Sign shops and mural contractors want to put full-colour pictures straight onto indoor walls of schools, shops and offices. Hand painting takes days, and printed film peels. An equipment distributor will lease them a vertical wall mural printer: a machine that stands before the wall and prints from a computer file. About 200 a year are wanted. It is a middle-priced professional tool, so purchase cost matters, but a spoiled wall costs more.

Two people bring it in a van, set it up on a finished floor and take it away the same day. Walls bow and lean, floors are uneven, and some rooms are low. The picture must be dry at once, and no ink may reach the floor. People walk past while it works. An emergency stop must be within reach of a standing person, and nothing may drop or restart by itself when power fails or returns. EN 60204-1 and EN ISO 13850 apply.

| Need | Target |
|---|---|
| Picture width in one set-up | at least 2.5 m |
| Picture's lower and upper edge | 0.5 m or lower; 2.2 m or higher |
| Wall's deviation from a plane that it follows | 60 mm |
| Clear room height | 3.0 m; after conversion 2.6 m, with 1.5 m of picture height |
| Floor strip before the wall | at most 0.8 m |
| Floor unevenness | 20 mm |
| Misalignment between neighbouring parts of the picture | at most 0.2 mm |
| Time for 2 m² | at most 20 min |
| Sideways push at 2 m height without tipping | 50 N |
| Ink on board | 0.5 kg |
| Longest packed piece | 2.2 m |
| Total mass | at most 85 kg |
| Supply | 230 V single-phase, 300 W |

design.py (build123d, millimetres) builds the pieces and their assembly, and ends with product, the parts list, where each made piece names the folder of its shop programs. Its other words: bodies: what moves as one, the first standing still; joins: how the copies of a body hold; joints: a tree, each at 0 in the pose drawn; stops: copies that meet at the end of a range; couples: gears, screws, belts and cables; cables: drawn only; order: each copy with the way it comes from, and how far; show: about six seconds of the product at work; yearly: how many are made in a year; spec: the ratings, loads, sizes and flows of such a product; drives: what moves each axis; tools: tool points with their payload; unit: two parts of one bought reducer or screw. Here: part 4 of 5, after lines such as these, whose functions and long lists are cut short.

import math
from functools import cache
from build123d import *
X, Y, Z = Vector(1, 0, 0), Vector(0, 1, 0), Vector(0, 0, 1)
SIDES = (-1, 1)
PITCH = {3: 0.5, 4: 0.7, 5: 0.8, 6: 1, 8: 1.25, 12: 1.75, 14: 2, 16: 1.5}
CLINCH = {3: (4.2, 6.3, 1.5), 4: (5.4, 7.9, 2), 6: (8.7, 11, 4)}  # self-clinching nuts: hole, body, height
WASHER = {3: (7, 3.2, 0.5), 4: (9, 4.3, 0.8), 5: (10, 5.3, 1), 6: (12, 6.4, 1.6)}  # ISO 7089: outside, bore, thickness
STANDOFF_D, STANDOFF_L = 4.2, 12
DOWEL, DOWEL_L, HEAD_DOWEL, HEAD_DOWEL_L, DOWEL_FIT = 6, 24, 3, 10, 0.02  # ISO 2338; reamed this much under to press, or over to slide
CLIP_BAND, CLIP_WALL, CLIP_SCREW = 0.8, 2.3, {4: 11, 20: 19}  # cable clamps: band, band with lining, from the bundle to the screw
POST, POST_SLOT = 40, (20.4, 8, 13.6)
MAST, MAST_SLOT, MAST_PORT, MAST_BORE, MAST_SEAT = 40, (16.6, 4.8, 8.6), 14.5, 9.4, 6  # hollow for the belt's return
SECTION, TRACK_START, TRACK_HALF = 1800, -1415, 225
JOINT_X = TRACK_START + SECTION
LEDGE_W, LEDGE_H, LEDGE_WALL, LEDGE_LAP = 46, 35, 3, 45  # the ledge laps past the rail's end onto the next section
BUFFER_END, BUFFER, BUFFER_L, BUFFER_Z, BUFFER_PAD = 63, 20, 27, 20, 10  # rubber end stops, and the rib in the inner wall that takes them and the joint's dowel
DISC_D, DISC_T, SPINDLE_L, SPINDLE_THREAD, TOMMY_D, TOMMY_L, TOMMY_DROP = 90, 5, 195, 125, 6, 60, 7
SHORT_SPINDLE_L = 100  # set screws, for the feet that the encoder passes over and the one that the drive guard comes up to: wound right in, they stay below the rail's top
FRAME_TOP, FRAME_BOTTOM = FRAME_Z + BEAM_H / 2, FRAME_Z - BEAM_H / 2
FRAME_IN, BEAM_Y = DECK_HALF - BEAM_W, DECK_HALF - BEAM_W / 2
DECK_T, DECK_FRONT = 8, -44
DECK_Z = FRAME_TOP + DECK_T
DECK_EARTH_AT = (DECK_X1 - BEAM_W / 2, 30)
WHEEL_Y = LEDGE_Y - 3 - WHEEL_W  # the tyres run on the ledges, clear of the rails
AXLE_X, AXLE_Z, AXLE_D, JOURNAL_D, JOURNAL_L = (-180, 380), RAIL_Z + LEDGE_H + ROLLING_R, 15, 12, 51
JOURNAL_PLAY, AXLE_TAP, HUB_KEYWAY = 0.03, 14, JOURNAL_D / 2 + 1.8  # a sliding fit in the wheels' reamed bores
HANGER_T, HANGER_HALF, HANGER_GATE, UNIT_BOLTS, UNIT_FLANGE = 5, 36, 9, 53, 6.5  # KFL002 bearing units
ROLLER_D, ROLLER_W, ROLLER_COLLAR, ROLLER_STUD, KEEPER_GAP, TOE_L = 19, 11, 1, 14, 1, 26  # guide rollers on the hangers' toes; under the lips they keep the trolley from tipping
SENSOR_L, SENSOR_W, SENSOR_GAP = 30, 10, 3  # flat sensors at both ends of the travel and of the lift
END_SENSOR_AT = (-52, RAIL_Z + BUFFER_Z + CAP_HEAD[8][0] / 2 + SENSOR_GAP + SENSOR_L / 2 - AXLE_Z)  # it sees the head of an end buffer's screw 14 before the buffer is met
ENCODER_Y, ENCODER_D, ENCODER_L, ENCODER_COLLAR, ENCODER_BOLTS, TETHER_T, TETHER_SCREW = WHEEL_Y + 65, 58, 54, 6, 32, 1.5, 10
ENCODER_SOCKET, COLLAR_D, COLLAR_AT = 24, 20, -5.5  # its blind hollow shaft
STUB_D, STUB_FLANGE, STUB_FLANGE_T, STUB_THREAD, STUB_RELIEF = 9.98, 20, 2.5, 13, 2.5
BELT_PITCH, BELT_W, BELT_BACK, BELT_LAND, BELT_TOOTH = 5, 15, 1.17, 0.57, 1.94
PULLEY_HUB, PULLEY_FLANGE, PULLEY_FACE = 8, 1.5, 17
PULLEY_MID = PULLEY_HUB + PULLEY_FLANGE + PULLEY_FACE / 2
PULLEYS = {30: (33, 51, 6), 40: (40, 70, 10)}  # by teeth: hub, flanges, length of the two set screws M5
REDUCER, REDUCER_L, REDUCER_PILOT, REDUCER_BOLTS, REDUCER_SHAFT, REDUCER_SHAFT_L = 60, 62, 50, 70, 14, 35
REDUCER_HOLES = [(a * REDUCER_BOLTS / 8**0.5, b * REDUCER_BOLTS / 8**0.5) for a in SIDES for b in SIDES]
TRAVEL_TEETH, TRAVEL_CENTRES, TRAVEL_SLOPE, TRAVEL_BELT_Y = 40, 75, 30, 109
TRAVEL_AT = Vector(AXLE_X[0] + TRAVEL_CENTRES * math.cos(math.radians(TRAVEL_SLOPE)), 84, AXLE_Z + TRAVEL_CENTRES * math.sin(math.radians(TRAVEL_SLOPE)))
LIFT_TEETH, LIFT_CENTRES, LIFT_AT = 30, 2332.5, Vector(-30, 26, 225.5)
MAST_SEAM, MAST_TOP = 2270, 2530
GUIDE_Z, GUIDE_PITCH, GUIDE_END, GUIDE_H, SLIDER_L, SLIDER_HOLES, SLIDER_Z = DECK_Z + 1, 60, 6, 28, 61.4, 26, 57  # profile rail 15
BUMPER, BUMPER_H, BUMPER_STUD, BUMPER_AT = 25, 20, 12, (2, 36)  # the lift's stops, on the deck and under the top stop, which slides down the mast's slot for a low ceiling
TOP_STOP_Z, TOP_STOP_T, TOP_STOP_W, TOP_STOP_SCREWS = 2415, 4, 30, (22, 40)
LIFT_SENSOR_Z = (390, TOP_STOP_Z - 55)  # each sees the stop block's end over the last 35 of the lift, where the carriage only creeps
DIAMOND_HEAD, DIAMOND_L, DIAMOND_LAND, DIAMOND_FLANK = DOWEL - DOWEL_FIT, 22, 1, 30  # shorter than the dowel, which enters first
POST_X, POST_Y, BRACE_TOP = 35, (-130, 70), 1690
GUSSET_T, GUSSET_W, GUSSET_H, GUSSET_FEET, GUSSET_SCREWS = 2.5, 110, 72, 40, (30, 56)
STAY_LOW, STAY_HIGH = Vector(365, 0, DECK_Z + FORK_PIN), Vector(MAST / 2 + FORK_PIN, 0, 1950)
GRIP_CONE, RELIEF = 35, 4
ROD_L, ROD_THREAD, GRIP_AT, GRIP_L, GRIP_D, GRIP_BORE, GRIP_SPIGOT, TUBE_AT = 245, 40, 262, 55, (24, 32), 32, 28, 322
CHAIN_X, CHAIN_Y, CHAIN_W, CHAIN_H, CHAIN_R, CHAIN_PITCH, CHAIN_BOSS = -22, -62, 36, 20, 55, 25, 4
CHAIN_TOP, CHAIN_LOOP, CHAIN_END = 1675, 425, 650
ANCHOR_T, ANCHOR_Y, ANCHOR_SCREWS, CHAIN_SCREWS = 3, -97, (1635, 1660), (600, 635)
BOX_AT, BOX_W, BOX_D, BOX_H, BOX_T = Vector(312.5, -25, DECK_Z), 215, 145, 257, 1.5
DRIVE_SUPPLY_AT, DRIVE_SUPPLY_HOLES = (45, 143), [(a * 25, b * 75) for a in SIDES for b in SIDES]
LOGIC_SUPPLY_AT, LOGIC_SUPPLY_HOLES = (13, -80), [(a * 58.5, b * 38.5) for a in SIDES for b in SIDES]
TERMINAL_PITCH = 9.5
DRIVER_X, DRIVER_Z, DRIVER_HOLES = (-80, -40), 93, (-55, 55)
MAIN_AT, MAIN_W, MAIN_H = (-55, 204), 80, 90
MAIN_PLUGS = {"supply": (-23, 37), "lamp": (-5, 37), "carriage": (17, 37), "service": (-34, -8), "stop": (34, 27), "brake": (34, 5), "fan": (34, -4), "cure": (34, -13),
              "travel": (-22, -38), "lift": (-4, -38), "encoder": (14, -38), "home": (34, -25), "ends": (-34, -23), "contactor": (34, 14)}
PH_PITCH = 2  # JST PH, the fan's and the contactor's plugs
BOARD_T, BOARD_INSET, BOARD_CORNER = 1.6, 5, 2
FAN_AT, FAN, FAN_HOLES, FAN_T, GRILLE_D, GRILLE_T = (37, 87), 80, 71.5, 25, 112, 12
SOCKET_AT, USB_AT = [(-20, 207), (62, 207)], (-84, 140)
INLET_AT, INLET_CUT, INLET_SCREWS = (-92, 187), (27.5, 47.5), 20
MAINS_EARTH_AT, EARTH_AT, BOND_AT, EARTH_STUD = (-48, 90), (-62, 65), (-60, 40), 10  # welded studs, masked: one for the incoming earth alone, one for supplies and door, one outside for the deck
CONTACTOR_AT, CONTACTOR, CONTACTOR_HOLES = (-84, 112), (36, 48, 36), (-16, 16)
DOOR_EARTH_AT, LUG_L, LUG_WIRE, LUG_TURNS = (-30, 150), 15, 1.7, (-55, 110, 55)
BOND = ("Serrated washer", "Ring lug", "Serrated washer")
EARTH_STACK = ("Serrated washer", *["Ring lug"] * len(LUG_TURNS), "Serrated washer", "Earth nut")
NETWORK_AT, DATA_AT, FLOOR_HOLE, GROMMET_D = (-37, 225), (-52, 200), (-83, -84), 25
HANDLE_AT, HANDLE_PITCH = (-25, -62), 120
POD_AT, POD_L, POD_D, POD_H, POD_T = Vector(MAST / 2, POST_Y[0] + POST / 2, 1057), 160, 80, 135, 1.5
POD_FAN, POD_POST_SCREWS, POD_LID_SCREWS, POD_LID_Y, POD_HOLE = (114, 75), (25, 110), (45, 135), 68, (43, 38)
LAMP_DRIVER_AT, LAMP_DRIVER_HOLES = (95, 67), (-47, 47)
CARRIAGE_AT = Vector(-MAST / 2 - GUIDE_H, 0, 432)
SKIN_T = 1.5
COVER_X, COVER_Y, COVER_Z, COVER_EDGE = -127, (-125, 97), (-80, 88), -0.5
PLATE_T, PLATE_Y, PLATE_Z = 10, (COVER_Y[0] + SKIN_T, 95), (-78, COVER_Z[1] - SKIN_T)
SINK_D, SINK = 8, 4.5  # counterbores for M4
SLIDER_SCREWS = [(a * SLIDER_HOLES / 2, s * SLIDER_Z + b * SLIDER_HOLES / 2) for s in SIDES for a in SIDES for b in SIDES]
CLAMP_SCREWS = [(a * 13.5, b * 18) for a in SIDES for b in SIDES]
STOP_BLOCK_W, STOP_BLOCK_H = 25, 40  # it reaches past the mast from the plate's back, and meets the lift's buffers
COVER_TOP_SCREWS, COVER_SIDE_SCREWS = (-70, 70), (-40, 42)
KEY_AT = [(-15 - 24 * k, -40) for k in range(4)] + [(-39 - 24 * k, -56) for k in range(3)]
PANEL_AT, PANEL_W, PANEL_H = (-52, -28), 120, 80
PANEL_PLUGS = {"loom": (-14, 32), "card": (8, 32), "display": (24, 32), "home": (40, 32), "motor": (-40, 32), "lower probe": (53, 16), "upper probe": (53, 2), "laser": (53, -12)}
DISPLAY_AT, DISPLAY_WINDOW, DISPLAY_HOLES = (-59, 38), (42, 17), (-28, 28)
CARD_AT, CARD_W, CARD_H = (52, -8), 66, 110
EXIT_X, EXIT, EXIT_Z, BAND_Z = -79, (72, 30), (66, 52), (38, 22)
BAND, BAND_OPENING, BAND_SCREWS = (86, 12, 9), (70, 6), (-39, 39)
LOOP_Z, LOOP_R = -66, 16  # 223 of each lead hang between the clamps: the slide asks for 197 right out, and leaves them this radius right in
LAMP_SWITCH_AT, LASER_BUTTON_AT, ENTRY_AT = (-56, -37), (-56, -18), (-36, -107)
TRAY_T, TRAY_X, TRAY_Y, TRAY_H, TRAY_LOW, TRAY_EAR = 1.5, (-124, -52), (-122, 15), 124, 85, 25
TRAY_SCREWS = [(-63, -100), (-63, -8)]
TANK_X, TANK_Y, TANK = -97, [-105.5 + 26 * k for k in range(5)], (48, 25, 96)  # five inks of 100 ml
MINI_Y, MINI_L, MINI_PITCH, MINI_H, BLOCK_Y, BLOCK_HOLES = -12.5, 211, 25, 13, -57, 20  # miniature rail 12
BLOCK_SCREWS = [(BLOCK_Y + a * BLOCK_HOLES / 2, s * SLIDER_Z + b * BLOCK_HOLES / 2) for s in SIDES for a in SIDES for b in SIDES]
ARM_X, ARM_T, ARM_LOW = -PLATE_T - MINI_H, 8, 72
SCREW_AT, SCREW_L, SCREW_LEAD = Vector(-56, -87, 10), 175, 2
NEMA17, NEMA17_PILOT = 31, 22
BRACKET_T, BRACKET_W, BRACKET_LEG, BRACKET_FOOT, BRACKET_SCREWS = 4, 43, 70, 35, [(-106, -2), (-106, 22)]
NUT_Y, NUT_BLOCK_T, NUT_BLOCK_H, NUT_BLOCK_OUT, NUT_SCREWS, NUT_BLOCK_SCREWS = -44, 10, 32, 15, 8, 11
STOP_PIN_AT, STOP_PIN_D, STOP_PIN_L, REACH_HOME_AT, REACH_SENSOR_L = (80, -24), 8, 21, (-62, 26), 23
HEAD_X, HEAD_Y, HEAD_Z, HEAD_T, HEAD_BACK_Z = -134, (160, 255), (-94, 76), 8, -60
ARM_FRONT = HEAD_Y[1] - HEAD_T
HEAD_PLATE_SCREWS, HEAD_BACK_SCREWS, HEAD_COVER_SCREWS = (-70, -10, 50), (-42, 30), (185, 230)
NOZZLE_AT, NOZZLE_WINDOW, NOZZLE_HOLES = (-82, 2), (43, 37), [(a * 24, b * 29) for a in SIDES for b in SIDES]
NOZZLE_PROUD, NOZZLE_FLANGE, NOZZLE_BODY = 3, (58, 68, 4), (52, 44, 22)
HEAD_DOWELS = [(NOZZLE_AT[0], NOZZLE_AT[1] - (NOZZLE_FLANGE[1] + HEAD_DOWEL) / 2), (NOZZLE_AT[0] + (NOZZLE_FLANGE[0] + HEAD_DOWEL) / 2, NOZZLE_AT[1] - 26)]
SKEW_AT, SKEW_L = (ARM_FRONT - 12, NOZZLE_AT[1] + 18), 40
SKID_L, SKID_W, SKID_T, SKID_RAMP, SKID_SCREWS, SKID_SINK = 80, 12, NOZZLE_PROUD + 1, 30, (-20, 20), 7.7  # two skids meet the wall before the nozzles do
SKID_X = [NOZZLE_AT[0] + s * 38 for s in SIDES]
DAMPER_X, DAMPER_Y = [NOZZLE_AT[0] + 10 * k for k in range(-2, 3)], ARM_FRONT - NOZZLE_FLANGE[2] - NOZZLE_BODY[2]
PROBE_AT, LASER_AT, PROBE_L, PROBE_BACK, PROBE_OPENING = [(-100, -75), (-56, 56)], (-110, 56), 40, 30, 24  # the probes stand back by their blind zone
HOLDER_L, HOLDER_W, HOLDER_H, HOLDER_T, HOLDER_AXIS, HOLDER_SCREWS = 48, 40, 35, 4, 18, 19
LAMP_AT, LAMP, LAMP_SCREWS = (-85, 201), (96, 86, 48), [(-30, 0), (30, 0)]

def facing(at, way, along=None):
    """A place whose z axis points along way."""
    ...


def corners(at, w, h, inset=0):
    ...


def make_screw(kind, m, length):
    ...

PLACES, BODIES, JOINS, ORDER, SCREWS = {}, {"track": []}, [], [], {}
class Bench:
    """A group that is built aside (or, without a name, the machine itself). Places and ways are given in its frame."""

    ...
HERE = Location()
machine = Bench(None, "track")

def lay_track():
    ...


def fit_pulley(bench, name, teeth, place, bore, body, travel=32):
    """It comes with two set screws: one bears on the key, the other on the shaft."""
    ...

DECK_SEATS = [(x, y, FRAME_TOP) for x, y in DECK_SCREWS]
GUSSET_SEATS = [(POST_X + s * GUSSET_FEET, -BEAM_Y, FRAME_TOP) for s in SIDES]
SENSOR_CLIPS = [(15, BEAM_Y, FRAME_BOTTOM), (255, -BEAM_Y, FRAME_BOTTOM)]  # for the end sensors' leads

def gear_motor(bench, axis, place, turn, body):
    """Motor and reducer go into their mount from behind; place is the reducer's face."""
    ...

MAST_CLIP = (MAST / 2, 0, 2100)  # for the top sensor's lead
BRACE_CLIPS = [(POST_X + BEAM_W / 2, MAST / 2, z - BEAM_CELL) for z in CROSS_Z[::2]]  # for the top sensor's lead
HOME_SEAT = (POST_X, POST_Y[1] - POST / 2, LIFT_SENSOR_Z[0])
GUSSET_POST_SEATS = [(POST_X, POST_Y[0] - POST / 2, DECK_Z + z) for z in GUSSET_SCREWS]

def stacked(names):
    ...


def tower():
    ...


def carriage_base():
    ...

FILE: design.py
def print_unit():
    bench, inside = Bench("print unit", "head", Pos(CARRIAGE_AT)), ARM_FRONT
    [plate] = bench.put("Head plate", Pos(0, HEAD_Y[1], 0))
    bench.put("Head dowel", [facing((x, inside - NOZZLE_FLANGE[2] + HEAD_DOWEL_L, z), -Y) for x, z in HEAD_DOWELS], travel=HEAD_DOWEL_L, join=(plate, "press"))
    bench.put("Skid", [facing((x, HEAD_Y[1], NOZZLE_AT[1]), Y, Z) for x in SKID_X], travel=10)
    bench.screws("Sunk", 3, 10, [(x, HEAD_Y[1], NOZZLE_AT[1] + z) for x in SKID_X for z in SKID_SCREWS], Y, SKID_T - SKID_SINK / 2 + 1.12 * 3)
    [head] = bench.put("Print head", facing((NOZZLE_AT[0], inside, NOZZLE_AT[1]), Y, X), -Y)
    bench.screws("Cap", 3, 10, [(NOZZLE_AT[0] + x, inside, NOZZLE_AT[1] + z) for x, z in NOZZLE_HOLES], -Y, NOZZLE_FLANGE[2])
    bench.put("Damper", [facing((x, DAMPER_Y, NOZZLE_AT[1]), -Y, X) for x in DAMPER_X], travel=12, join=(head, "press"))  # pushed onto the head's spikes by hand
    for name, (x, z) in zip(("lower", "upper"), PROBE_AT):
        probe, leg = Bench(name + " probe", "head", Pos(CARRIAGE_AT + Vector(x, inside, z))), -HOLDER_W
        probe.put("Probe holder", facing((0, leg / 2, HOLDER_AXIS), -Z, -X))
        probe.put("Wall probe", facing((0, HEAD_T - PROBE_BACK, 0), Y), -Y, 25)
        probe.put("Probe nut", facing((0, leg + HOLDER_T, 0), Y, X), path=[[0, 18, 0], [0, 0, -40]])
        probe.put("Probe nut", facing((0, leg, 0), -Y, X), travel=35)
        bench.take(probe, -Y, 60)
    bench.screws("Sunk", 4, 12, [(x + s * HOLDER_SCREWS, HEAD_Y[1], z) for x, z in PROBE_AT for s in SIDES], Y)
    bench.put("Cross laser", facing((LASER_AT[0], HEAD_Y[1] - 1, LASER_AT[1]), Y), -Y, 12)
    bench.put("Laser nut", facing((LASER_AT[0], inside, LASER_AT[1]), -Y, X), travel=45)
    return bench


def carriage_cover():
    bench, t, seat = Bench("carriage cover", "carriage", Pos(CARRIAGE_AT)), SKIN_T, COVER_X + STANDOFF_L
    studs = corners(PANEL_AT, PANEL_W, PANEL_H, BOARD_INSET) + corners(CARD_AT, CARD_W, CARD_H, BOARD_INSET) + [(DISPLAY_AT[0] + y, DISPLAY_AT[1]) for y in DISPLAY_HOLES]
    [cover] = bench.put("Carriage cover", HERE)
    bench.put("Standoff", [facing((COVER_X, y, z), X) for y, z in studs], -X, 15, join=(cover, "press"))
    bench.clinch(4, [(x, y, COVER_Z[1] - t) for x, y in TRAY_SCREWS], -Z, cover)
    keys = Bench("key panel", "carriage", Pos(CARRIAGE_AT))
    [panel] = keys.put("Carriage board", facing((seat, *PANEL_AT), X, Y))
    keys.put("Key", [facing((seat, y, z), -X, Y) for y, z in KEY_AT], join=(panel, "solder"))
    bench.take(keys, X, 140)
    bench.put("Display", facing((seat + BOARD_T, *DISPLAY_AT), -X, Y), X, 140)
    bench.put("Head card", facing((seat, *CARD_AT), X, Y), X, 140)
    bench.screws("Button", 3, 6, [(seat, y, z) for y, z in studs], X, BOARD_T)
    bench.put("Grommet", facing((*ENTRY_AT, COVER_Z[1]), Z), travel=8)
    bench.put("Cable tie", facing((*ENTRY_AT, COVER_Z[1] - 3), -Z, -X), travel=10)
    bench.lead_window(cover, 0, COVER_Y[1], Y)
    bench.panel_unit("Lamp switch", 16, (LAMP_SWITCH_AT[0], COVER_Y[0], LAMP_SWITCH_AT[1]), -Y, t, X)
    bench.panel_unit("Laser button", 8, (LASER_BUTTON_AT[0], COVER_Y[0], LASER_BUTTON_AT[1]), -Y, t, X)
    return bench


def build_carriage():
    bench, outer = Bench(None, "carriage", Pos(CARRIAGE_AT)), ARM_X - ARM_T
    bench.put("Belt clamp", facing((0, 0, 0), -X, Z), -Y, 50)
    bench.take(carriage_base(), -X, 60)
    bench.screws("Cap", 4, 10, [(SINK - PLATE_T, y, z) for y, z in SLIDER_SCREWS], -X)
    bench.screws("Cap", 4, 12, [(SINK - PLATE_T, y, z) for y, z in CLAMP_SCREWS], -X)
    bench.put({"Reach motor": None, "Lead screw": "reach screw"}, facing(SCREW_AT, Y, -X), -Y, SCREW_L + 5)
    bench.screws("Cap", 3, 8, [SCREW_AT + Vector(x, 0, z) for x, z in corners((0, 0), NEMA17, NEMA17)], Y, BRACKET_T)
    bench.put({"Cable chain": "trolley", "Chain end": None}, Pos(Vector(CHAIN_X, CHAIN_Y, CHAIN_LOOP) - CARRIAGE_AT), in_place="threaded")
    machine.screws("Button", 4, 8, [(CHAIN_X, CHAIN_Y - CHAIN_H / 2 - CHAIN_BOSS, z) for z in ANCHOR_SCREWS], -Y, ANCHOR_T, "trolley")
    bench.screws("Button", 4, 12, [(0, CHAIN_Y - 2 * CHAIN_R, z - CARRIAGE_AT.Z) for z in CHAIN_SCREWS], -X)
    slide, nut = Bench(None, "head", Pos(CARRIAGE_AT)), facing((SCREW_AT.X, NUT_Y, SCREW_AT.Z), Y, X)
    slide.put("Reach slider", [facing((-PLATE_T, BLOCK_Y, s * SLIDER_Z), -X, Y) for s in SIDES], Y, 185)
    slide.put("Slide arm", HERE, Y, 225)
    slide.put("Heavy washer M3", [facing((outer, y, z), -X) for y, z in BLOCK_SCREWS], travel=3)
    slide.screws("Cap", 3, 12, [(outer, y, z) for y, z in BLOCK_SCREWS], -X, 1)
    slide.put("Nut block", nut, Y, 155)
    slide.screws("Cap", 4, 45, [(SCREW_AT.X - NUT_BLOCK_OUT, NUT_Y - NUT_BLOCK_T / 2, SCREW_AT.Z + s * NUT_BLOCK_SCREWS) for s in SIDES], -X)
    slide.put("Lead nut", nut, Y, 155)
    slide.screws("Cap", 3, 12, [(SCREW_AT.X + s * NUT_SCREWS, NUT_Y, SCREW_AT.Z) for s in SIDES], Y, 3.5)
    bench.put("Stop sleeve", facing((-PLATE_T, *STOP_PIN_AT), -X), travel=25)
    bench.screws("Cap", 4, 30, [(-PLATE_T, *STOP_PIN_AT)], -X, STOP_PIN_L)
    rear = Bench("head back", "head", Pos(CARRIAGE_AT))
    rear.lead_window(*rear.put("Head back", HERE), 1, HEAD_Y[0], -Y)
    slide.take(rear, -X, 40)
    slide.screws("Button", 4, 8, [(outer, HEAD_Y[0] + 13, z) for z in HEAD_BACK_SCREWS], -X, SKIN_T)
    slide.take(print_unit(), Y, 100)
    slide.screws("Sunk", 4, 16, [(ARM_X - ARM_T / 2, HEAD_Y[1], z) for z in HEAD_PLATE_SCREWS], Y)
    slide.put("Lock nut M3", facing((ARM_X, *SKEW_AT), X), travel=10)
    slide.put("Skew screw", facing((NOZZLE_AT[0] + NOZZLE_BODY[0] / 2 + SKEW_L, *SKEW_AT), X), travel=SKEW_L + 2)
    slide.put("Probe plug", [facing((x, HEAD_Y[1] - PROBE_BACK - PROBE_L, z), -Y, way) for (x, z), way in zip(PROBE_AT, (X, -Z))], travel=22)
    hood = Bench("head cover", "head", Pos(CARRIAGE_AT))
    hood.put("Head cover", HERE)
    [lamp] = hood.put("UV lamp", Pos(*LAMP_AT, HEAD_Z[1]))
    hood.screws("Button", 4, 8, [(LAMP_AT[0] + x, LAMP_AT[1] + y, HEAD_Z[1]) for x, y in LAMP_SCREWS], -Z, SKIN_T)
    hood.put("Lamp plug", Pos(LAMP_AT[0] - 12, LAMP_AT[1] - 28, HEAD_Z[1] + LAMP[2]), travel=12, join=(lamp, "press"))  # pushed on by hand, and latched
    slide.take(hood, -X, 120)
    slide.screws("Button", 4, 8, [(HEAD_X, HEAD_Y[1] - HEAD_T / 2, z) for z in HEAD_BACK_SCREWS], -X)
    slide.put("Lamp shade", HERE)
    slide.screws("Button", 4, 8, [(ARM_X - ARM_T / 2, y, HEAD_Z[1]) for y in HEAD_COVER_SCREWS], Z, SKIN_T)
    bench.take(carriage_cover(), -X, 140)
    bench.screws("Button", 4, 8, [(-PLATE_T / 2, y, COVER_Z[1]) for y in COVER_TOP_SCREWS], Z)
    bench.screws("Button", 4, 8, [(-PLATE_T / 2, COVER_Y[0], z) for z in COVER_SIDE_SCREWS], -Y)
    ink = Bench("ink tray", "carriage", Pos(CARRIAGE_AT + Z * COVER_Z[1]))
    [rack] = ink.put("Ink tray", HERE)
    ink.put("Tray back", HERE, Z, TRAY_H, join=(rack, "weld"))
    for k, y in enumerate(TANK_Y):
        ink.put("Ink tank" if k else "Black ink tank", Pos(TANK_X, y, TRAY_T), travel=TRAY_H)
    ink.screws("Button", 4, 6, [(TANK_X, y, 0) for y in TANK_Y], -Z)
    bench.take(ink, Z, 10)
    bench.screws("Button", 4, 8, [(x, y, COVER_Z[1]) for x, y in TRAY_SCREWS], Z, 2 * TRAY_T)


LIFT_PHASE = ((CARRIAGE_AT.Z - LIFT_AT.Z) / BELT_PITCH + 0.5) % 1  # the belt's teeth lie between the clamp's ribs


def build_machine():
    lay_track()
    machine.body = "trolley"
    machine.take(tower(), Z, 160)
    machine.put("Post gusset", Pos(POST_X, POST_Y[0] - POST / 2, DECK_Z), -Y)
    machine.screws("Button", 6, 16, DECK_SEATS, Z, DECK_T)
    machine.screws("Button", 6, 20, GUSSET_SEATS, Z, DECK_T + GUSSET_T, washer=True)
    machine.screws("Button", 6, 10, GUSSET_POST_SEATS, -Y, GUSSET_T)
    turn = 90 - LIFT_PHASE * 360 / LIFT_TEETH
    gear_motor(machine, "Lift", facing(LIFT_AT, -Y, X), 90 + turn, "lift shaft")
    fit_pulley(machine, "Lift pulley", LIFT_TEETH, facing((LIFT_AT.X, PULLEY_MID, LIFT_AT.Z), -Y, Z) * Rot(0, 0, turn), REDUCER_SHAFT, "lift shaft")
    # An open length, threaded down the mast and round both pulleys; it is drawn closed where its ends meet in the clamp
    machine.put("Lift belt", facing((LIFT_AT.X, BELT_W / 2, LIFT_AT.Z), -Y, Z), in_place="threaded")
    build_carriage()


build_machine()


def copies(name, shape):
    return [place * shape for place in PLACES[name]]


def screws(name):
    return copies(name, make_screw(*SCREWS[name]))


# ======================================================================== The product
def made(material, finish, **more):
    return {"material": material, "finish": finish, **more}


def bought(name, material, finish, grams, *threads, **more):
    return {"bought": name, "material": material, "finish": finish, "grams": grams, **({"threads": list(threads)} if threads else {}), **more}


def thread(male, m, start, end, pitch=None):
    return {"male": male, "d": m, "pitch": pitch or PITCH[m], "from": list(start), "to": list(end)}


def tapped(m, points, z0, z1):
    return [thread(False, m, (x, y, z0), (x, y, z1)) for x, y in points]


def axial(male, m, z0, z1, pitch=None):
    return thread(male, m, (0, 0, z0), (0, 0, z1), pitch)


PROFILE, PLATE, SHEET, STEEL, STAINLESS = "aluminium 6063-T6", "aluminium 6061-T6", "aluminium 5052-H32", "mild steel S235", "stainless steel 304"
BRIGHT, BLACK, WHITE, ZINC = "aluminium", "black paint", "#e6e6e4 paint", "zinc steel"
MADE = {
    "Rail": made(PROFILE, BRIGHT), "Far rail": made(PROFILE, BRIGHT), "Splice bar": made(STAINLESS, "stainless steel"), "Cross tie": made(PROFILE, BRIGHT),
    "Foot bracket": made(STEEL, "#3c3d40 paint"),
    "Foot spindle": made("free-cutting steel 11SMnPb30", ZINC, threads=[axial(True, 12, 0, SPINDLE_THREAD)]),
    "Foot disc": made(STEEL, ZINC),
    "Side beam": made(PROFILE, BRIGHT), "End beam": made(PROFILE, BRIGHT), "Corner plate": made(SHEET, BRIGHT),
    "Deck plate": made(PLATE, BRIGHT),
    "Axle hanger": made(STEEL, BLACK), "Stop hanger": made(STEEL, BLACK),
    "Axle": made("steel C45", ZINC, threads=[axial(False, 6, s * (WHEEL_Y + JOURNAL_L), s * (WHEEL_Y + JOURNAL_L - AXLE_TAP)) for s in SIDES]),
    "Encoder stub": made("stainless steel 303", "stainless steel", threads=[axial(True, 6, -STUB_RELIEF, -STUB_THREAD)]),
    "Encoder tether": made(SHEET, BRIGHT), "Drive guard": made(SHEET, BRIGHT), "Drip tray": made(SHEET, BLACK), "Purge tray": made(SHEET, BLACK),
    "Travel mount": made(STEEL, BLACK), "Lift mount": made(STEEL, BLACK),
    "Mast": made(PROFILE, BRIGHT), "Mast extension": made(PROFILE, BRIGHT), "Fish plate": made(PLATE, BRIGHT),
    "Top cheek": made(PLATE, BRIGHT), "Top cap": made(PLATE, BRIGHT), "Jack pad": made("steel C45", ZINC), "Top stop": made(STEEL, ZINC), "Idler": made(PLATE, BRIGHT),
    "Idler pin": made("stainless steel 303", "stainless steel"), "Idler spacer": made("stainless steel 303", "stainless steel"),
    "Brace post": made(PROFILE, BRIGHT), "Post cap": made(SHEET, BRIGHT), "Cross beam": made(PROFILE, BRIGHT), "Screw pad": made(SHEET, BRIGHT),
    "Cable horn": made(PLATE, BRIGHT), "Mast angle": made(PROFILE, "#8c8f92 paint"), "Post gusset": made(SHEET, BRIGHT),
    "Stay fork": made(PROFILE, BLACK),
    "Stay rod": made(PLATE, BRIGHT, threads=[axial(True, 16, ROD_L + RELIEF, ROD_L + ROD_THREAD)]),
    "Stay grip": made("steel C45", "blackened steel", threads=[axial(False, 16, 0, GRIP_BORE), axial(True, 14, GRIP_L + RELIEF, GRIP_L + GRIP_SPIGOT)]),
    "Stay tube": made(PROFILE, BRIGHT, threads=[axial(False, 14, 0, 32)]), "Chain anchor": made("steel DC01", BLACK),
    "Control box": made("steel DC01", WHITE), "Control door": made("steel DC01", WHITE), "Lamp box": made(SHEET, WHITE), "Lamp box lid": made(SHEET, WHITE),
    "Main board": made("FR4", "green plastic"), "Carriage board": made("FR4", "green plastic"),
    "Carriage plate": made(PLATE, BRIGHT), "Belt clamp": made(PLATE, BRIGHT), "Stop block": made(PLATE, BRIGHT), "Chain bracket": made(PLATE, "#8c8f92 paint"),
    "Carriage cover": made(SHEET, WHITE), "Ink tray": made(STAINLESS, "stainless steel"), "Tray back": made(STAINLESS, "stainless steel"),
    "Motor angle": made(PROFILE, BRIGHT), "Nut block": made(PLATE, BRIGHT), "Slide arm": made(PLATE, BRIGHT),
    "Head plate": made(PLATE, BRIGHT, threads=[thread(False, 12, (LASER_AT[0], 0, LASER_AT[1]), (LASER_AT[0], -HEAD_T, LASER_AT[1]), 1)]), "Probe holder": made(PROFILE, BRIGHT),
    "Head cover": made(SHEET, WHITE), "Lamp shade": made(SHEET, BLACK), "Head back": made(SHEET, "#4a4a4c paint"), "Skid": made("acetal (POM)", "white plastic"),
}
TRAVEL_UNIT = "NEMA 23 stepper 48 V 2.8 A 1.9 N m with planetary reducer 10:1, frame 60"
LIFT_UNIT = "servo motor 48 V 200 W 0.64 N m with 24 V spring brake 1.3 N m, encoder and planetary reducer 5:1, frame 60"
REACH_UNIT = "lead screw stepper motor 17 x 34, 24 V 1.3 A 0.26 N m, Tr8 x 2, 175 long"
GUIDE_UNIT, MINI_UNIT = "profile rail and carriage 15, standard, 1936 long, one end ground for a butt joint, 11.4 kN", "profile rail and carriage miniature 12, long, 211 long, 3.72 kN"
BEARING_UNIT, ENCODER_UNIT = "flange bearing unit KFL002, shaft 15", "incremental encoder 58 mm, 5 V, 2500 lines, blind hollow shaft 10"
WHEEL_UNIT = "drive wheel 115 x 45, cast polyurethane 92 Shore A bonded on an aluminium centre, tread ground to 0.05, bore 12 with keyway, 150 kg"
ROLLER_UNIT = "stud track roller 19 x 11 with polyurethane tyre, eccentric stud M6 x 14"
CHAIN_UNIT = "cable chain 15 x 28, bend radius 55, 66 links, end brackets with M4 inserts"
STOP_UNIT = "emergency stop button 22 mm, 40 mm head, twist release, 2 NC, 24 V 3 A"
PANEL_NUTS = {8: (11, 2, 0.75, 0.9), 16: (19, 3, 1.5, 2.8), 20: (24, 3, 1, 4.7), 22: (27, 5, 1.5, 10)}  # flats, height, pitch, grams
STANDARDS = {"Cap": "ISO4762", "Button": "ISO7380", "Sunk": "ISO10642", "Set": "ISO4026", "Hex": "ISO4017"}


def pulley(teeth, bore, grams):
    return bought(f"timing pulley HTD 5M, {teeth} teeth, 15 mm belt, bore {bore}, keyway", "aluminium 6061", BRIGHT, grams,
                  *[thread(False, 5, *[way * r + Z * (PULLEY_HUB / 2) for r in (start, PULLEYS[teeth][0] / 2)]) for way, start in ((X, bore / 2 + 2.3), (Y, bore / 2))])


def on_panel(m):
    return axial(True, m, 0, -9, PANEL_NUTS[m][2])


BOUGHT = {
    **{name: {"bought": f"{STANDARDS[kind]} M{m}x{length}", "finish": ZINC} for name, (kind, m, length) in SCREWS.items()},
    **{f"Clinch nut M{m}": {"bought": f"CLINCH M{m}"} for m in CLINCH},
    **{f"Panel nut M{m}": bought(f"panel nut M{m} x {pitch}", "brass", "nickel", grams, axial(False, m, 0, h, pitch)) for m, (_, h, pitch, grams) in PANEL_NUTS.items()},
    **{f"Hammer nut M{m}": bought(f"hammer nut for profile 30, slot 8, M{m}, steel", "mild steel", ZINC, 3.2, axial(False, m, 1.6, -4.2)) for m in (3, 5, 6)},
    **{f"Washer M{m}": {"bought": f"ISO7089 M{m}"} for m in WASHER}, "Nyloc nut M6": {"bought": "ISO7040 M6"},
    "Dowel": {"bought": f"ISO2338 {DOWEL}x{DOWEL_L}"}, "Head dowel": {"bought": f"ISO2338 {HEAD_DOWEL}x{HEAD_DOWEL_L}"},
    "Diamond pin": bought(f"diamond locating pin, straight, hardened, {DOWEL} m6 x {DIAMOND_L}, head {DIAMOND_HEAD:g} h6, lands {DIAMOND_LAND}", "tool steel", "steel", 3.8),
    "Short spindle": bought(f"long socket set screw DIN 913 M12 x {SHORT_SPINDLE_L}, flat point", "alloy steel", ZINC, 70, axial(True, 12, 0, -SHORT_SPINDLE_L)),
    "Wheel core": bought(WHEEL_UNIT, "aluminium 6061", "#9a9ca0 paint", 535), "Tyre": bought(WHEEL_UNIT, "TPU", "#a3282c plastic", 135),
    "Roller stud": bought(ROLLER_UNIT, "bearing steel", "steel", 8, axial(True, 6, -4, -ROLLER_STUD)), "Guide roller": bought(ROLLER_UNIT, "TPU", "black plastic", 8),
    "Skew screw": bought(f"socket cap screw M3 x {SKEW_L}, threaded to the head", "alloy steel", ZINC, 2, axial(True, 3, -1, -SKEW_L)),
    "Band clamp": bought("foam-lined flat cable clamp, opening 70 x 6, two holes 3.4", "PA6", "black plastic", 5),
    **{f"Cable clamp {d}": bought(f"rubber-lined clamp DIN 3016-1, {d} x 12, hole 5.3", "mild steel", ZINC, grams) for d, grams in ((4, 4.4), (20, 9.8))},
    "Cable tie": bought("black nylon cable tie, 4.8 wide, drawn to 19 and cut flush", "PA6", "black plastic", 0.8),
    "Earth stud": {"bought": f"STUD M4x{EARTH_STUD}"}, "Serrated washer": bought("serrated lock washer DIN 6798 A, M4", "spring steel", ZINC, 0.1),
    "Ring lug": bought("crimp ring terminal M4, for 1.5 mm2", "copper", "nickel", 0.6),
    "Heavy washer M3": bought("heavy washer DIN 7349 M3", "mild steel", ZINC, 0.4),
    "Gland nut": bought("lock nut M16 x 1.5 for a cable gland", "PA6", "black plastic", 1.5, axial(False, 16, 0, 5)),
    "Rivet nut": bought("rivet nut M12, steel, flat head", "mild steel", ZINC, 18, axial(False, 12, -2, 20)),
    "Weld nut": bought("hexagon weld nut DIN 929 M12", "mild steel", ZINC, 14, axial(False, 12, 0, 10)),
    "Lock nut M12": {"bought": "ISO4035 M12"}, "Lock nut M6": {"bought": "ISO4035 M6"}, "Lock nut M16": {"bought": "ISO4035 M16x1.5"}, "Earth nut": {"bought": "ISO4032 M4"}, "Fan nut": {"bought": "ISO4032 M4"},
    "Lock nut M3": {"bought": "ISO4032 M3"}, "Spring pin": bought("slotted spring pin ISO 8752 5 x 20", "spring steel", "blackened steel", 1.9),
    "Standoff": {"bought": f"STANDOFF M3x{STANDOFF_L}", "finish": WHITE},
    "Probe nut": bought("panel nut M18 x 1", "brass", "nickel", 6, axial(False, 18, 0, 4, 1)),
    "Laser nut": bought("panel nut M12 x 1", "brass", "nickel", 4, axial(False, 12, 0, 4, 1)),
    "Tommy bar": bought("grooved pin 6 x 60, ISO 8742", "mild steel", ZINC, 13),
    "Wheel washer": bought("heavy washer DIN 7349 M6", "mild steel", ZINC, 4.6),
    "Wheel key": bought("parallel key DIN 6885 A 4 x 4 x 22", "steel C45", "steel", 3), "Pulley key": bought("parallel key DIN 6885 A 5 x 5 x 25", "steel C45", "steel", 5),
    "Stop sleeve": bought("spacer sleeve 8 x 4.3 x 21, steel", "mild steel", ZINC, 6),
    "End buffer": bought("rubber bush 8 x 20 x 27 on a steel sleeve", "rubber", "black rubber", 19),
    "Lift buffer": bought("rubber stop buffer 25 x 20, 130 N/mm, one stud M6 x 12", "rubber", "black rubber", 20, axial(True, 6, 0, -BUMPER_STUD)),
    "Grommet": bought("rubber grommet for a 25 mm hole in 1.5 mm sheet, bore 19", "rubber", "black rubber", 2),
    "Cable bush": bought("rubber grommet for a 5 mm hole, bore 3", "rubber", "black rubber", 0.1),
    "Edge grommet": bought("rubber edge grommet strip for 1.5 mm sheet, 190 long", "rubber", "black rubber", 2),
    "Star knob": bought("star knob 50, M8x20 stud", "pa6, glass-filled", "black plastic", 45, axial(True, 8, 0, -20)),
    "Wing nut": bought("wing knob 52, M6 through bush", "pa6, glass-filled", "black plastic", 12, axial(False, 6, 0, 12)),
    "Handle": bought("bridge handle 120, M6 bushes", "pa6, glass-filled", "black plastic", 85, *tapped(6, [(s * HANDLE_PITCH / 2, 0) for s in SIDES], 0, 13)),
    "Bearing housing": bought(BEARING_UNIT, "zinc", "#2a2a2c paint", 70),
    "Bearing insert": bought(BEARING_UNIT, "bearing steel", "steel", 35, thread(False, 4, (AXLE_D / 2, 0, 16.3), (11.5, 0, 16.3))),
    "Idler bearing outer": {"bought": "BEARING 6000"}, "Idler bearing inner": {"bought": "BEARING 6000"},
    "Axle pulley": pulley(TRAVEL_TEETH, AXLE_D, 175), "Travel pulley": pulley(TRAVEL_TEETH, REDUCER_SHAFT, 177), "Lift pulley": pulley(LIFT_TEETH, REDUCER_SHAFT, 95),
    "Travel belt": bought("timing belt round-tooth 5 mm, 15 wide, endless, 350 long, 70 teeth", "rubber", "black rubber", 18, flexible=True),
    "Lift belt": bought("timing belt round-tooth 5 mm, 15 wide, steel cords, open length, 4815 long, 963 teeth", "TPU", "#c8c8c4 plastic", 300, flexible=True),
    **{f"{axis} reducer": bought(unit, "aluminium", "#303032 paint", 800, *tapped(5, REDUCER_HOLES, 0, -10)) for axis, unit in (("Travel", TRAVEL_UNIT), ("Lift", LIFT_UNIT))},
    "Travel motor": bought(TRAVEL_UNIT, "laminated steel", BLACK, 1100), "Travel shaft": bought(TRAVEL_UNIT, "steel C45", "steel", 90),
    "Lift motor": bought(LIFT_UNIT, "laminated steel", BLACK, 1400), "Lift shaft": bought(LIFT_UNIT, "steel C45", "steel", 90),
    "Encoder": bought(ENCODER_UNIT, "aluminium", "#a8a6a6 paint", 240, *tapped(3, [(s * ENCODER_BOLTS / 2, 0) for s in SIDES], 0, 6)),
    "Encoder shaft": bought(ENCODER_UNIT, "stainless steel 304", "steel", 20, thread(False, 3, (-5, 0, COLLAR_AT), (-COLLAR_D / 2, 0, COLLAR_AT))),
    "Lift guide": bought(GUIDE_UNIT, "bearing steel", "ground steel", 2810),
    "Extension guide": bought("profile rail 15, standard, 260 long, one end ground for a butt joint", "bearing steel", "ground steel", 375),
    "Lift slider": bought(GUIDE_UNIT, "bearing steel", "ground steel", 180, *tapped(4, corners((0, 0), SLIDER_HOLES, SLIDER_HOLES), GUIDE_H, GUIDE_H - 5)),
    "Reach guide": bought(MINI_UNIT, "bearing steel", "ground steel", 137),
    "Reach slider": bought(MINI_UNIT, "bearing steel", "ground steel", 54, *tapped(3, corners((0, 0), BLOCK_HOLES, BLOCK_HOLES), MINI_H, MINI_H - 3.5)),
    "Reach motor": bought(REACH_UNIT, "laminated steel", BLACK, 220, *tapped(3, corners((0, 0), NEMA17, NEMA17), 0, -4.5)),
    "Lead screw": bought(REACH_UNIT, "stainless steel 304", "rolled steel", 62, axial(True, 8, 3, SCREW_L, SCREW_LEAD)),
    "Lead nut": bought(REACH_UNIT, "brass", "brass", 14, axial(False, 8, -10, 5, SCREW_LEAD)),
    "Cable chain": bought(CHAIN_UNIT, "PA6", "black plastic", 440, *[thread(False, 4, (0, -CHAIN_H / 2 - CHAIN_BOSS, z - CHAIN_LOOP), (0, 2.5 - CHAIN_H / 2, z - CHAIN_LOOP)) for z in ANCHOR_SCREWS]),
    "Chain end": bought(CHAIN_UNIT, "PA6", "black plastic", 80,
                        *[thread(False, 4, (-CHAIN_W / 2 - 2, -2 * CHAIN_R, z - CHAIN_LOOP), (4 - CHAIN_W / 2, -2 * CHAIN_R, z - CHAIN_LOOP)) for z in CHAIN_SCREWS]),
    "Drive supply": bought("enclosed power supply 48 V 350 W, 7.3 A, 215 x 115 x 30", "aluminium", BRIGHT, 760, *tapped(4, [(z, x) for x, z in DRIVE_SUPPLY_HOLES], 0, 4)),
    "Logic supply": bought("enclosed power supply 24 V 150 W, 6.5 A, 159 x 97 x 30", "aluminium", BRIGHT, 480, *tapped(3, LOGIC_SUPPLY_HOLES, 0, 2)),
    "Travel driver": bought("stepper driver 48 V 5.6 A, step and direction", "aluminium", BLACK, 280),
    "Lift driver": bought("servo driver 48 V 8 A, 18 A peak, step and direction, with brake resistor and encoder output", "aluminium", "#203858 paint", 320),
    "Lamp driver": bought("LED lamp dimmer 24 V 100 W, with a switching input", "aluminium", BRIGHT, 230, *tapped(4, [(x, 0) for x in LAMP_DRIVER_HOLES], 0, 8)),
    "Fan": bought("axial fan 80 x 80 x 25, 24 V 2.4 W, 64 m3/h", "PBT-GF30", "black plastic", 75),
    "Finger guard": bought("wire finger guard for an 80 mm fan", "mild steel", "chrome", 14), "Grille": bought("round filter grille 112 for an 80 mm fan", "ABS", "#343436 plastic", 45),
    "Mains inlet": bought("IEC appliance inlet with switch and fuse, C14, 250 V 10 A, screwed", "PA6", "black plastic", 28),
    "Cord plug": bought("locking IEC C13 connector of the mains cord, 250 V 10 A", "PVC", "black plastic", 35),
    "Stop button": bought(STOP_UNIT, "PA6", "yellow plastic", 40, on_panel(22)), "Stop button head": bought(STOP_UNIT, "PA6", "red plastic", 15),
    "Reset button": bought("push button 16 mm, 1 NO, 24 V 1 A", "PA6", "#1840b0 plastic", 6, on_panel(16)),
    "Contactor": bought("DC contactor 48 V 30 A, 1 NO, coil 24 V 2 W", "PBT-GF30", "black plastic", 110, *tapped(4, [(0, y) for y in CONTACTOR_HOLES], 0, 8)),
    "Data gland": bought("cable gland M16 x 1.5, with a three-hole seal", "PA6", "black plastic", 6, on_panel(16)),
    "Network socket": bought("shielded RJ45 Ethernet panel coupler M20, Cat 5e", "PA6", "black plastic", 16, on_panel(20), axial(True, 20, 2.5, 11, 1)),
    "Network plug": bought("RJ45 Ethernet plug in a screwed hood M20, with cord grip", "PA6", "black plastic", 14, axial(False, 20, 3, 11.5, 1)),
    "Data socket": bought("USB service socket M20 with RS-485 converter, 5 V", "PA6", "#1c2c48 plastic", 18, on_panel(20)),
    "Round socket": bought("round panel socket M20, 8 pins, 250 V 7 A", "brass", "#c8b838 plastic", 18, on_panel(20), axial(True, 20, 2.5, 11, 1)),
    "Round plug": bought("round angled cable plug M20, 8 contacts, 250 V 7 A", "PA6", "black plastic", 30, axial(False, 20, 3, 11.5, 1)),
    **{name: bought("flat inductive proximity sensor 10 x 10 x 30, 24 V, 5 mm on all metals", "PBT-GF30", "black plastic", 10) for name in ("Home sensor", "Limit sensor")},
    "Reach sensor": bought("flat inductive proximity sensor 10 x 10 x 23, 24 V, 5 mm on all metals", "PBT-GF30", "black plastic", 8),
    "Lamp switch": bought("round rocker switch 16 mm, 24 V 5 A", "PA6", "#1840b0 plastic", 6, on_panel(16)),
    "Laser button": bought("latching push button 8 mm, 24 V 0.5 A", "PA6", "black plastic", 3, on_panel(8)),
    "Display": bought("LCD module 8 x 2, I2C, 5 V", "FR4", "#384048 plastic", 20), "Key": bought("surface-mount tact switch 6 x 6 x 13, 12 V 50 mA", "PA6", "#707072 plastic", 0.5),

    "Head card": bought("print head driver board, 24 V 40 W, with 42 V firing supply, 100 Mbit Ethernet port and RS-485 master", "FR4", "green plastic", 110),
    **{name: bought("light-proof ink tank 100 ml with vented cap and M4 brass insert, full", "HDPE", finish, 140, axial(False, 4, 0, 7)) for name, finish in (("Ink tank", "white plastic"), ("Black ink tank", "#505052 plastic"))},
    "Print head": bought("piezo print head, 5 channels, 1080 nozzles, 42 V", "PPS-GF40", "#b08d48 plastic", 90), "Damper": bought("UV ink damper with self-sealing valve", "PP", "black plastic", 7),
    "Nozzle cap": bought("light-proof nozzle cap for the print head, with a syringe port and a magnet", "rubber EPDM", "black rubber", 16),
    "Wall probe": bought("ultrasonic distance sensor M18 x 1, 40 long, 30 to 300 mm, 24 V, analogue", "brass", "nickel", 35, axial(True, 18, 0, -PROBE_L, 1), axial(True, 12, -PROBE_L, -PROBE_L - 8, 1)),
    "Probe plug": bought("angled sensor plug M12, 4 contacts, 24 V 4 A", "TPU", "#d8c040 plastic", 12, axial(False, 12, 0, 8.5, 1)),
    "Cross laser": bought("cross-line laser module M12 x 1, 5 V, 650 nm, 1 mW", "brass", "brass", 18, axial(True, 12, 0, -42, 1)),
    "UV lamp": bought("fan-cooled UV LED curing lamp 395 nm, 24 V 50 W", "aluminium", "#242426 paint", 420, *tapped(4, LAMP_SCREWS, 0, 8)),
    "Lamp plug": bought("angled lamp plug, 4 contacts, 24 V 5 A", "TPU", "#e0c830 plastic", 12),
}

TRAVEL = [JOINT_X + LEDGE_LAP + s * (SECTION - BUFFER_END - BUFFER / 2 - HANGER_HALF) - x for s, x in zip(SIDES, AXLE_X)]
LIFT = [face - s * STOP_BLOCK_H / 2 - CARRIAGE_AT.Z + SLIDER_Z for s, face in zip(SIDES, (DECK_Z + BUMPER_H, TOP_STOP_Z - BUMPER_H))]


# ======================================================================== Cables and ink tubes
def frame_of(body, origin=Vector()):
    return lambda x, y, z, *radius: (body, origin + Vector(x, y, z), *radius)


floor, deck, in_box, in_pod = frame_of("track"), frame_of("trolley"), frame_of("trolley", BOX_AT), frame_of("trolley", POD_AT)
riding, car, head = frame_of("carriage"), frame_of("carriage", CARRIAGE_AT), frame_of("head", CARRIAGE_AT)


def lead(d, finish, *way, sweep=3.2):
    """A cable along the corners of way, bent at each to the radius that it gives, or to sweep diameters."""
    points, radii = [corner[1] for corner in way], [(*corner, sweep * d)[2] for corner in way]
    runs = [b - a for a, b in zip(points, points[1:])]
    wanted = [0, *[r * math.tan(math.radians(a.get_angle(b)) / 2) for r, a, b in zip(radii[1:], runs, runs[1:])], 0]
    fits = [min(1, (run.length - 0.2) / (a + b + 1e-9)) for run, a, b in zip(runs, wanted, wanted[1:])]
    through = []
    for k, (body, p, *_) in enumerate(way):
        back = wanted[k] * min(fits[max(k - 1, 0):k + 1])
        for run, side in [(runs[j], side) for j, side in ((k - 1, -1), (k, 1)) if 0 <= j < len(runs)][:2 if back > 0.05 else 1]:
            through.append([body, [round(v, 1) for v in p + run.normalized() * side * back], [round(v, 3) for v in run.normalized()]])
    return {"d": d, "finish": finish, "through": through}


def main_plug(name, out, height=8):
    """The last corners of a lead that stands up from one of the main board's plugs."""
    x, z = (a + b for a, b in zip(MAIN_AT, MAIN_PLUGS[name]))
    return in_box(x, -out, z), in_box(x, -STANDOFF_L - BOARD_T - height, z)


def panel_plug(name, out, height=8):
    y, z = (a + b for a, b in zip(PANEL_AT, PANEL_PLUGS[name]))
    return car(-out, y, z), car(COVER_X + STANDOFF_L + BOARD_T + height, y, z)


def drive_terminal(k, out=42):
    """The 48 V supply's terminals, from k = 0: three plus, three minus, earth, neutral, live."""
    x, z = DRIVE_SUPPLY_AT[0] + TERMINAL_PITCH * (k - 4), DRIVE_SUPPLY_AT[1] + 99
    return in_box(x, -out, z), in_box(x, -BOX_T - 16, z)


def logic_terminal(k, height=42):
    """The 24 V supply's terminals: two plus, two minus, earth, neutral, live."""
    x, y = LOGIC_SUPPLY_AT[0] + 71, LOGIC_SUPPLY_AT[1] - TERMINAL_PITCH * (k - 3)
    return in_box(x, y, height), in_box(x, y, BOX_T + 16)


def driver_terminal(k, z, out):
    return in_box(DRIVER_X[k], -out, DRIVER_Z + z), in_box(DRIVER_X[k], -BOX_T - 75, DRIVER_Z + z)


def earth_lug(k):
    """The last corners of a lead to the box's earth stud."""
    turn, level = math.radians(LUG_TURNS[k]), [j for j, name in enumerate(EARTH_STACK) if name == "Ring lug"][k]
    x = BOX_W / 2 - BOX_T - stacked(EARTH_STACK[:level]) - LUG_WIRE
    return [in_box(x, EARTH_AT[0] + r * math.sin(turn), EARTH_AT[1] + r * math.cos(turn)) for r in (LUG_L + 11, LUG_L)]


def contactor_terminal(y, z, out=16):
    x, y, z = BOX_W / 2 - BOX_T - CONTACTOR[2] - 6, CONTACTOR_AT[0] + y, CONTACTOR_AT[1] + z
    return in_box(x - out, y, z), in_box(x, y, z)


def up_through_floor(k, level):
    """Seven leads lie round the one at k = 0 in the box's grommet."""
    r, turn = 6.5 * (k > 0), 2 * math.pi * k / 7
    x, y = FLOOR_HOLE[0] + r * math.cos(turn), FLOOR_HOLE[1] + r * math.sin(turn)
    return in_box(x, y, level - DECK_Z), in_box(x, y, 32)


def end_sensor(k):
    """The first corners of an end sensor's lead, up its hanger and along the side beam through its clamp."""
    (clip, beam, _), s = SENSOR_CLIPS[k], SIDES[k]
    x, y, lane = AXLE_X[k] - s * END_SENSOR_AT[0], -s * (FRAME_IN - HANGER_T - SENSOR_W / 2), beam + s * CLIP_SCREW[4]
    return deck(x, y, AXLE_Z + END_SENSOR_AT[1] + SENSOR_L / 2), deck(x, y, 250), deck(x - s * 126, y, 250), deck(x - s * 150, lane, CLIPPED[1]), deck(clip - s * 16, lane, CLIPPED[1])


def clipped(seat, side):
    """Straight down through a small clamp on the mast or the brace."""
    x, y, z = seat
    return [deck(x + 2 + CLIP_WALL, y + side * CLIP_SCREW[4], z + dz) for dz in (60, -60)]


def riser(dx, dy, z):
    return in_pod(POD_HOLE[0] + dx, POD_HOLE[1] + dy, z - POD_AT.Z)


def through_chain(x, y, entry):
    """From the lamp box up the brace at y, down the chain in lane x, round its loop and into the carriage."""
    back, low, over = CHAIN_Y - 2 * CHAIN_R, CHAIN_LOOP - CHAIN_R, CHAIN_END + 42
    ex, ey = (a + b + c for a, b, c in zip(CARRIAGE_AT, ENTRY_AT, entry))
    return (deck(6, y, 1440), deck(6, y, CHAIN_TOP + 24), deck(x, CHAIN_Y, CHAIN_TOP + 24), deck(x, CHAIN_Y, CHAIN_TOP - 60),
            riding(x, CHAIN_Y, low, CHAIN_R), riding(x, back, low, CHAIN_R), riding(x, back, over), riding(ex, ey, over), riding(ex, ey, CARRIAGE_AT.Z + 52))


def across_gap(x, start=EXIT_Z[0], lift=0):
    """Down the cover in lane x and through its clamp, round the hanging loop, and up through the head's clamp; lift is for a lead that lies on another."""
    near, far = COVER_Y[1] + BAND_OPENING[1] / 2 + lift, HEAD_Y[0] - BAND_OPENING[1] / 2 - lift
    return (car(x, near, start), car(x, near, BAND_Z[0]), car(x, near, LOOP_Z + lift, LOOP_R), head(x, far, LOOP_Z + lift, LOOP_R), head(x, far, BAND_Z[1]))


def ink_tube(k):
    y, level, x = TANK_Y[k], COVER_Z[1] + 22.5 - 3.2 * k, INK_LANE - 3.5 * k
    outlet, lane, inlet, damper = COVER_Z[1] + TRAY_T + 12, TRAY_X[1] - 7.5, DAMPER_Y - 24, DAMPER_X[4 - k]
    return lead(3, "black plastic", car(TANK_X + TANK[0] / 2 + 4, y, outlet), car(lane, y, outlet), car(lane, y + 12, min(level, outlet + 2)), *[car(lane, y + 40, level)] * (k < 3),
                car(lane, 30, level), car(x, 60, 96), *across_gap(x, 96), head(x, PLUG_OUT, 47), head(damper, inlet, 37), head(damper, inlet, NOZZLE_AT[1] + 21))


CORD, BROWN, BLUE, EARTH, RED, GREY = "black rubber", "brown plastic", "blue plastic", "green plastic", "red plastic", "grey plastic"
INLET_BACK, STOP_BACK = BOX_W / 2 - 24, POD_H - 47
RIBBON_LANE, LASER_LANE, INK_LANE, PROBE_LANE, LAMP_LANE = -101, -89, -71, -65, -49
SOCKET_BACK, PLUG_Y, CLIPPED = 16 - BOX_D, -BOX_D - 25, (BEAM_Y + CLIP_SCREW[4], FRAME_BOTTOM - 2 - CLIP_WALL)
PLUG_OUT = HEAD_Y[1] - PROBE_BACK - PROBE_L - 28
LUG_RISE = stacked(BOND[:1]) + LUG_WIRE

# Supply rails
#   230 V, 1.5 A: mains cord, inlet with switch and slow 6.3 A fuse, both supplies. The earth has a welded stud of its own in the box; from two more, leads earth both supplies, the door and the deck.
#   48 V, 7.3 A: drive supply, through the contactor, for the travel driver and the lift driver.
#   24 V, 6.5 A: logic supply, to the main board, whose fuses part it: 2.5 A for the carriage and its head card; 1 A for the board, box fan, sensors and reset button.
#   24 V switched: the main board's relay; fused at 3 A for the lamp and its box's fan, and at 2 A for the brake, the contactor's coil and the slide motor.
#   5 V, 0.5 A: a regulator on each board; on the carriage board it shares a 0.5 A fuse with the sensors.
# Stop button: its first contact drops the relay, which holds itself and comes back only by the reset button; its second drops the contactor, which cuts both drives.
#   Both buttons are wired through the lamp box's seven-core lead. A clamp diode lets the brake close in a few milliseconds.
# Travel motor, 2.8 A: travel driver, by a lead through the box's floor. Axle encoder, both end sensors, and the lift's home and top sensors: main board, by the same way.
# Lift motor, 6 A and 18 A peak, and its encoder: lift driver. Its brake, 0.3 A: main board's brake output, in the motor's lead.
# Slide motor, 1.3 A, slide home sensor, wall probes, laser, keys and display: carriage board, which the loom in the chain feeds.
# Print head: head card, by two ribbons. The pulses that time its drops come from the lift driver's encoder output.
# Data: Ethernet, which carries 100 m, from the computer to the network socket and by the orange lead to the head card; that commands both boards over RS-485, which the door's service socket also reaches.
# Ink: five light-proof tubes from the tanks to the dampers, whose valves open only when the head, or a syringe on its cap, draws.
# UV lamp, 2.1 A: lamp driver, fed from the door's second socket and switched by the main board, through the chain and the lamp switch.
# Box fan: main board. Lamp box fan: the lamp driver's supply terminals. The leads in the chain are chain cables, bent to 7.8 diameters or more, and the Ethernet lead to 11.
CABLES = [
    # Mains cord and network cable, which trail between the rails; they are cut short before the wall socket and the computer
    lead(6.5, CORD, in_box(BOX_W / 2 + 48, INLET_AT[0], INLET_AT[1] - 14), deck(535, -117, 500), deck(585, -117, 330), deck(700, -110, 125), deck(860, 10, 3.3),
         floor(1900, 10, 3.3), floor(1900, 70, 3.3), floor(1150, 70, 3.3), sweep=9),
    lead(7, CORD, in_box(-BOX_W / 2 - 30, *NETWORK_AT), in_box(-165, *NETWORK_AT), deck(160, -125, 598), deck(330, -150, 600), deck(440, -150, 600), deck(480, -150, 535), deck(505, -152, 455),
         deck(542, -150, 345), deck(685, -150, 120), deck(860, -5, 3.5), floor(1920, -5, 3.5), floor(1920, 85, 3.5), floor(1150, 85, 3.5), sweep=9),
    # Mains wiring in the control box
    lead(2.5, BROWN, in_box(INLET_BACK, -99, 175), in_box(56, -99, 175), *drive_terminal(8, 62)),
    lead(2.5, BROWN, in_box(INLET_BACK, -99, 179), in_box(70, -99, 179), in_box(76, -106, 140), in_box(76, -106, 70), *logic_terminal(6)),
    lead(2.5, BLUE, in_box(INLET_BACK, -85, 175), in_box(62, -85, 175), *drive_terminal(7, 54)),
    lead(2.5, BLUE, in_box(INLET_BACK, -85, 179), in_box(72, -85, 179), in_box(80, -62, 140), in_box(80, -62, 84), *logic_terminal(5)),
    lead(2.5, EARTH, in_box(INLET_BACK, -92, 168), in_box(72, -92, 168), in_box(92, MAINS_EARTH_AT[0], 155),
         *[in_box(BOX_W / 2 - BOX_T - LUG_RISE, MAINS_EARTH_AT[0], MAINS_EARTH_AT[1] + r) for r in (35, LUG_L)]),
    lead(2.5, EARTH, *earth_lug(2)[::-1], in_box(60, -45, 120), *drive_terminal(6)),
    lead(2.5, EARTH, *earth_lug(0)[::-1], *logic_terminal(4, 68)),
    lead(2.5, EARTH, *earth_lug(1)[::-1], in_box(80, -40, 56), in_box(50, -70, 60), in_box(-5, -112, 48), in_box(-10, -122, 184), in_box(DOOR_EARTH_AT[0], BOX_T + LUG_RISE - BOX_D, 184),
         in_box(DOOR_EARTH_AT[0], BOX_T + LUG_RISE - BOX_D, DOOR_EARTH_AT[1] + LUG_L)),
    lead(2.5, EARTH, *[in_box(BOX_W / 2 + LUG_RISE, BOND_AT[0] + r, BOND_AT[1]) for r in (LUG_L, 50)], *[deck(DECK_EARTH_AT[0] + dx, DECK_EARTH_AT[1] - r, DECK_Z + LUG_RISE) for dx, r in ((18, 45), (0, 30), (0, LUG_L))]),
    # 48 V, 24 V, stop circuit, fan and signals; the door's leads hang in loops, so that it comes off far enough to unplug them
    lead(3, RED, *drive_terminal(2, 50)[::-1], in_box(40, -60, 170), *contactor_terminal(9, 12, 22)),
    *[lead(2.5, RED, *contactor_terminal(-9 + s, 12 + s)[::-1], in_box(DRIVER_X[k] + 14, -92, 140), *driver_terminal(k, -10, 88)) for k, s in enumerate(SIDES)],
    *[lead(2.5, CORD, *drive_terminal(k + 3, 60)[::-1], in_box(DRIVER_X[k] + 14, -92, 150), *driver_terminal(k, -15, 88)) for k in (0, 1)],
    *[lead(2.5, finish, *logic_terminal(2 * pole, 50)[::-1], in_box(0, -45 - 3 * pole, 90), in_box(0, -45 - 3 * pole, 200), *[(body, p + X * (5 * pole - 2.5)) for body, p in main_plug("supply", 45 + 3 * pole, 12)])
      for pole, finish in enumerate((RED, CORD))],
    *[lead(1.5, finish, *contactor_terminal(3 * s, -15)[::-1], in_box(16, -62 + s, 150), *[(body, p + Z * (PH_PITCH * s)) for body, p in main_plug("contactor", 56)]) for s, finish in zip(SIDES, (CORD, RED))],
    lead(4, GREY, *main_plug("stop", 72)[::-1], in_box(20, -106, 230), in_box(20, -108, 150), in_box(SOCKET_AT[1][0] + 5, -104, 150), in_box(SOCKET_AT[1][0] + 5, -100, SOCKET_AT[1][1]), in_box(SOCKET_AT[1][0] + 5, SOCKET_BACK, SOCKET_AT[1][1])),
    lead(3, GREY, *main_plug("service", 98)[::-1], in_box(-50, -104, 175), in_box(USB_AT[0], -104, USB_AT[1]), in_box(USB_AT[0], 22 - BOX_D, USB_AT[1])),
    *[lead(1.5, finish, in_box(FAN_AT[0] - 30 + 2 * pole, BOX_T + FAN_T - BOX_D, FAN_AT[1] + 36), in_box(FAN_AT[0] - 30 + 2 * pole, -100, FAN_AT[1] + 36),
           in_box(24 + 2 * pole, -96, 50), in_box(12 + 2 * pole, -70, 50), *[(body, p + Z * (PH_PITCH * (pole - 0.5))) for body, p in main_plug("fan", 60)])
      for pole, finish in enumerate((RED, CORD))],
    *[lead(3.5, GREY, *main_plug(name, 92)[::-1], *driver_terminal(k, 32, 92)) for k, name in enumerate(("travel", "lift"))],
    lead(5, GREY, *main_plug("carriage", 60, 11)[::-1], in_box(30, -72, 236), in_box(30, -100, 150), in_box(SOCKET_AT[0][0], -96, 150), in_box(SOCKET_AT[0][0], -100, SOCKET_AT[0][1]), in_box(SOCKET_AT[0][0], SOCKET_BACK, SOCKET_AT[0][1])),
    lead(5, GREY, *main_plug("lamp", 85, 11)[::-1], in_box(12, -112, 236), in_box(12, -116, 142), in_box(SOCKET_AT[1][0], -112, 142), in_box(SOCKET_AT[1][0], -105, SOCKET_AT[1][1]), in_box(SOCKET_AT[1][0], SOCKET_BACK, SOCKET_AT[1][1])),
    # Under the deck
    lead(5.5, CORD, deck(TRAVEL_AT.X + 36, -44, TRAVEL_AT.Z), deck(120, -44, TRAVEL_AT.Z), *up_through_floor(4, 240), in_box(-86, -112, 46), *driver_terminal(0, -32, 106)),
    lead(6, CORD, deck(LIFT_AT.X + 40, LIFT_AT.Y + 92, LIFT_AT.Z), deck(100, LIFT_AT.Y + 92, LIFT_AT.Z), *up_through_floor(0, 245), in_box(-66, -106, 52), *driver_terminal(1, -30, 104)),
    lead(2.5, CORD, *main_plug("brake", 104)[::-1], in_box(DRIVER_X[1] + 10, -104, 120), *driver_terminal(1, -38, 104)),
    lead(5, CORD, deck(LIFT_AT.X + 40, LIFT_AT.Y + 147, LIFT_AT.Z), deck(110, LIFT_AT.Y + 147, LIFT_AT.Z), *up_through_floor(7, 250), in_box(-66, -96, 62), *driver_terminal(1, 12, 104)),
    lead(4, CORD, deck(AXLE_X[0] + ENCODER_D / 2, 240, AXLE_Z), deck(-122, 240, AXLE_Z), deck(-112, *CLIPPED), deck(145, *CLIPPED), deck(170, 120, 255), *up_through_floor(1, 255), in_box(-94, -90, 56), in_box(-62, -92, 120), *main_plug("encoder", 90)),
    lead(4, CORD, *end_sensor(0), deck(120, 100, 268), *up_through_floor(2, 268), in_box(-98, -80, 56), in_box(-100, -84, 150), *main_plug("ends", 72)),
    lead(4, CORD, *end_sensor(1), *up_through_floor(5, CLIPPED[1]), in_box(-98, -92, 56), in_box(-100, -90, 150), *[(body, p + Z * 4) for body, p in main_plug("ends", 78)]),
    lead(4, CORD, deck(POST_X + SENSOR_L / 2, HOME_SEAT[1] - SENSOR_W / 2, HOME_SEAT[2]), deck(75, 45, HOME_SEAT[2]), deck(105, 60, 350), deck(105, 60, 285), *up_through_floor(3, 285),
         in_box(-60, -84, 54), *main_plug("home", 84)),
    lead(4, CORD, *[deck(POST_X + r, MAST / 2 + TOP_STOP_T + SENSOR_W / 2, LIFT_SENSOR_Z[1]) for r in (SENSOR_L / 2, 30)], deck(40, 20, MAST_SEAM),
         *clipped(MAST_CLIP, 1), deck(26, 26, STAY_HIGH.Z + 40), deck(26, 26, STAY_HIGH.Z - 60), *clipped(BRACE_CLIPS[1], -1), *clipped(BRACE_CLIPS[0], -1),
         deck(66, 36, 700), deck(100, 48, 400), deck(112, 50, 278), *up_through_floor(6, 278), in_box(-56, -90, 54), *[(body, p + Z * 4) for body, p in main_plug("home", 90)]),
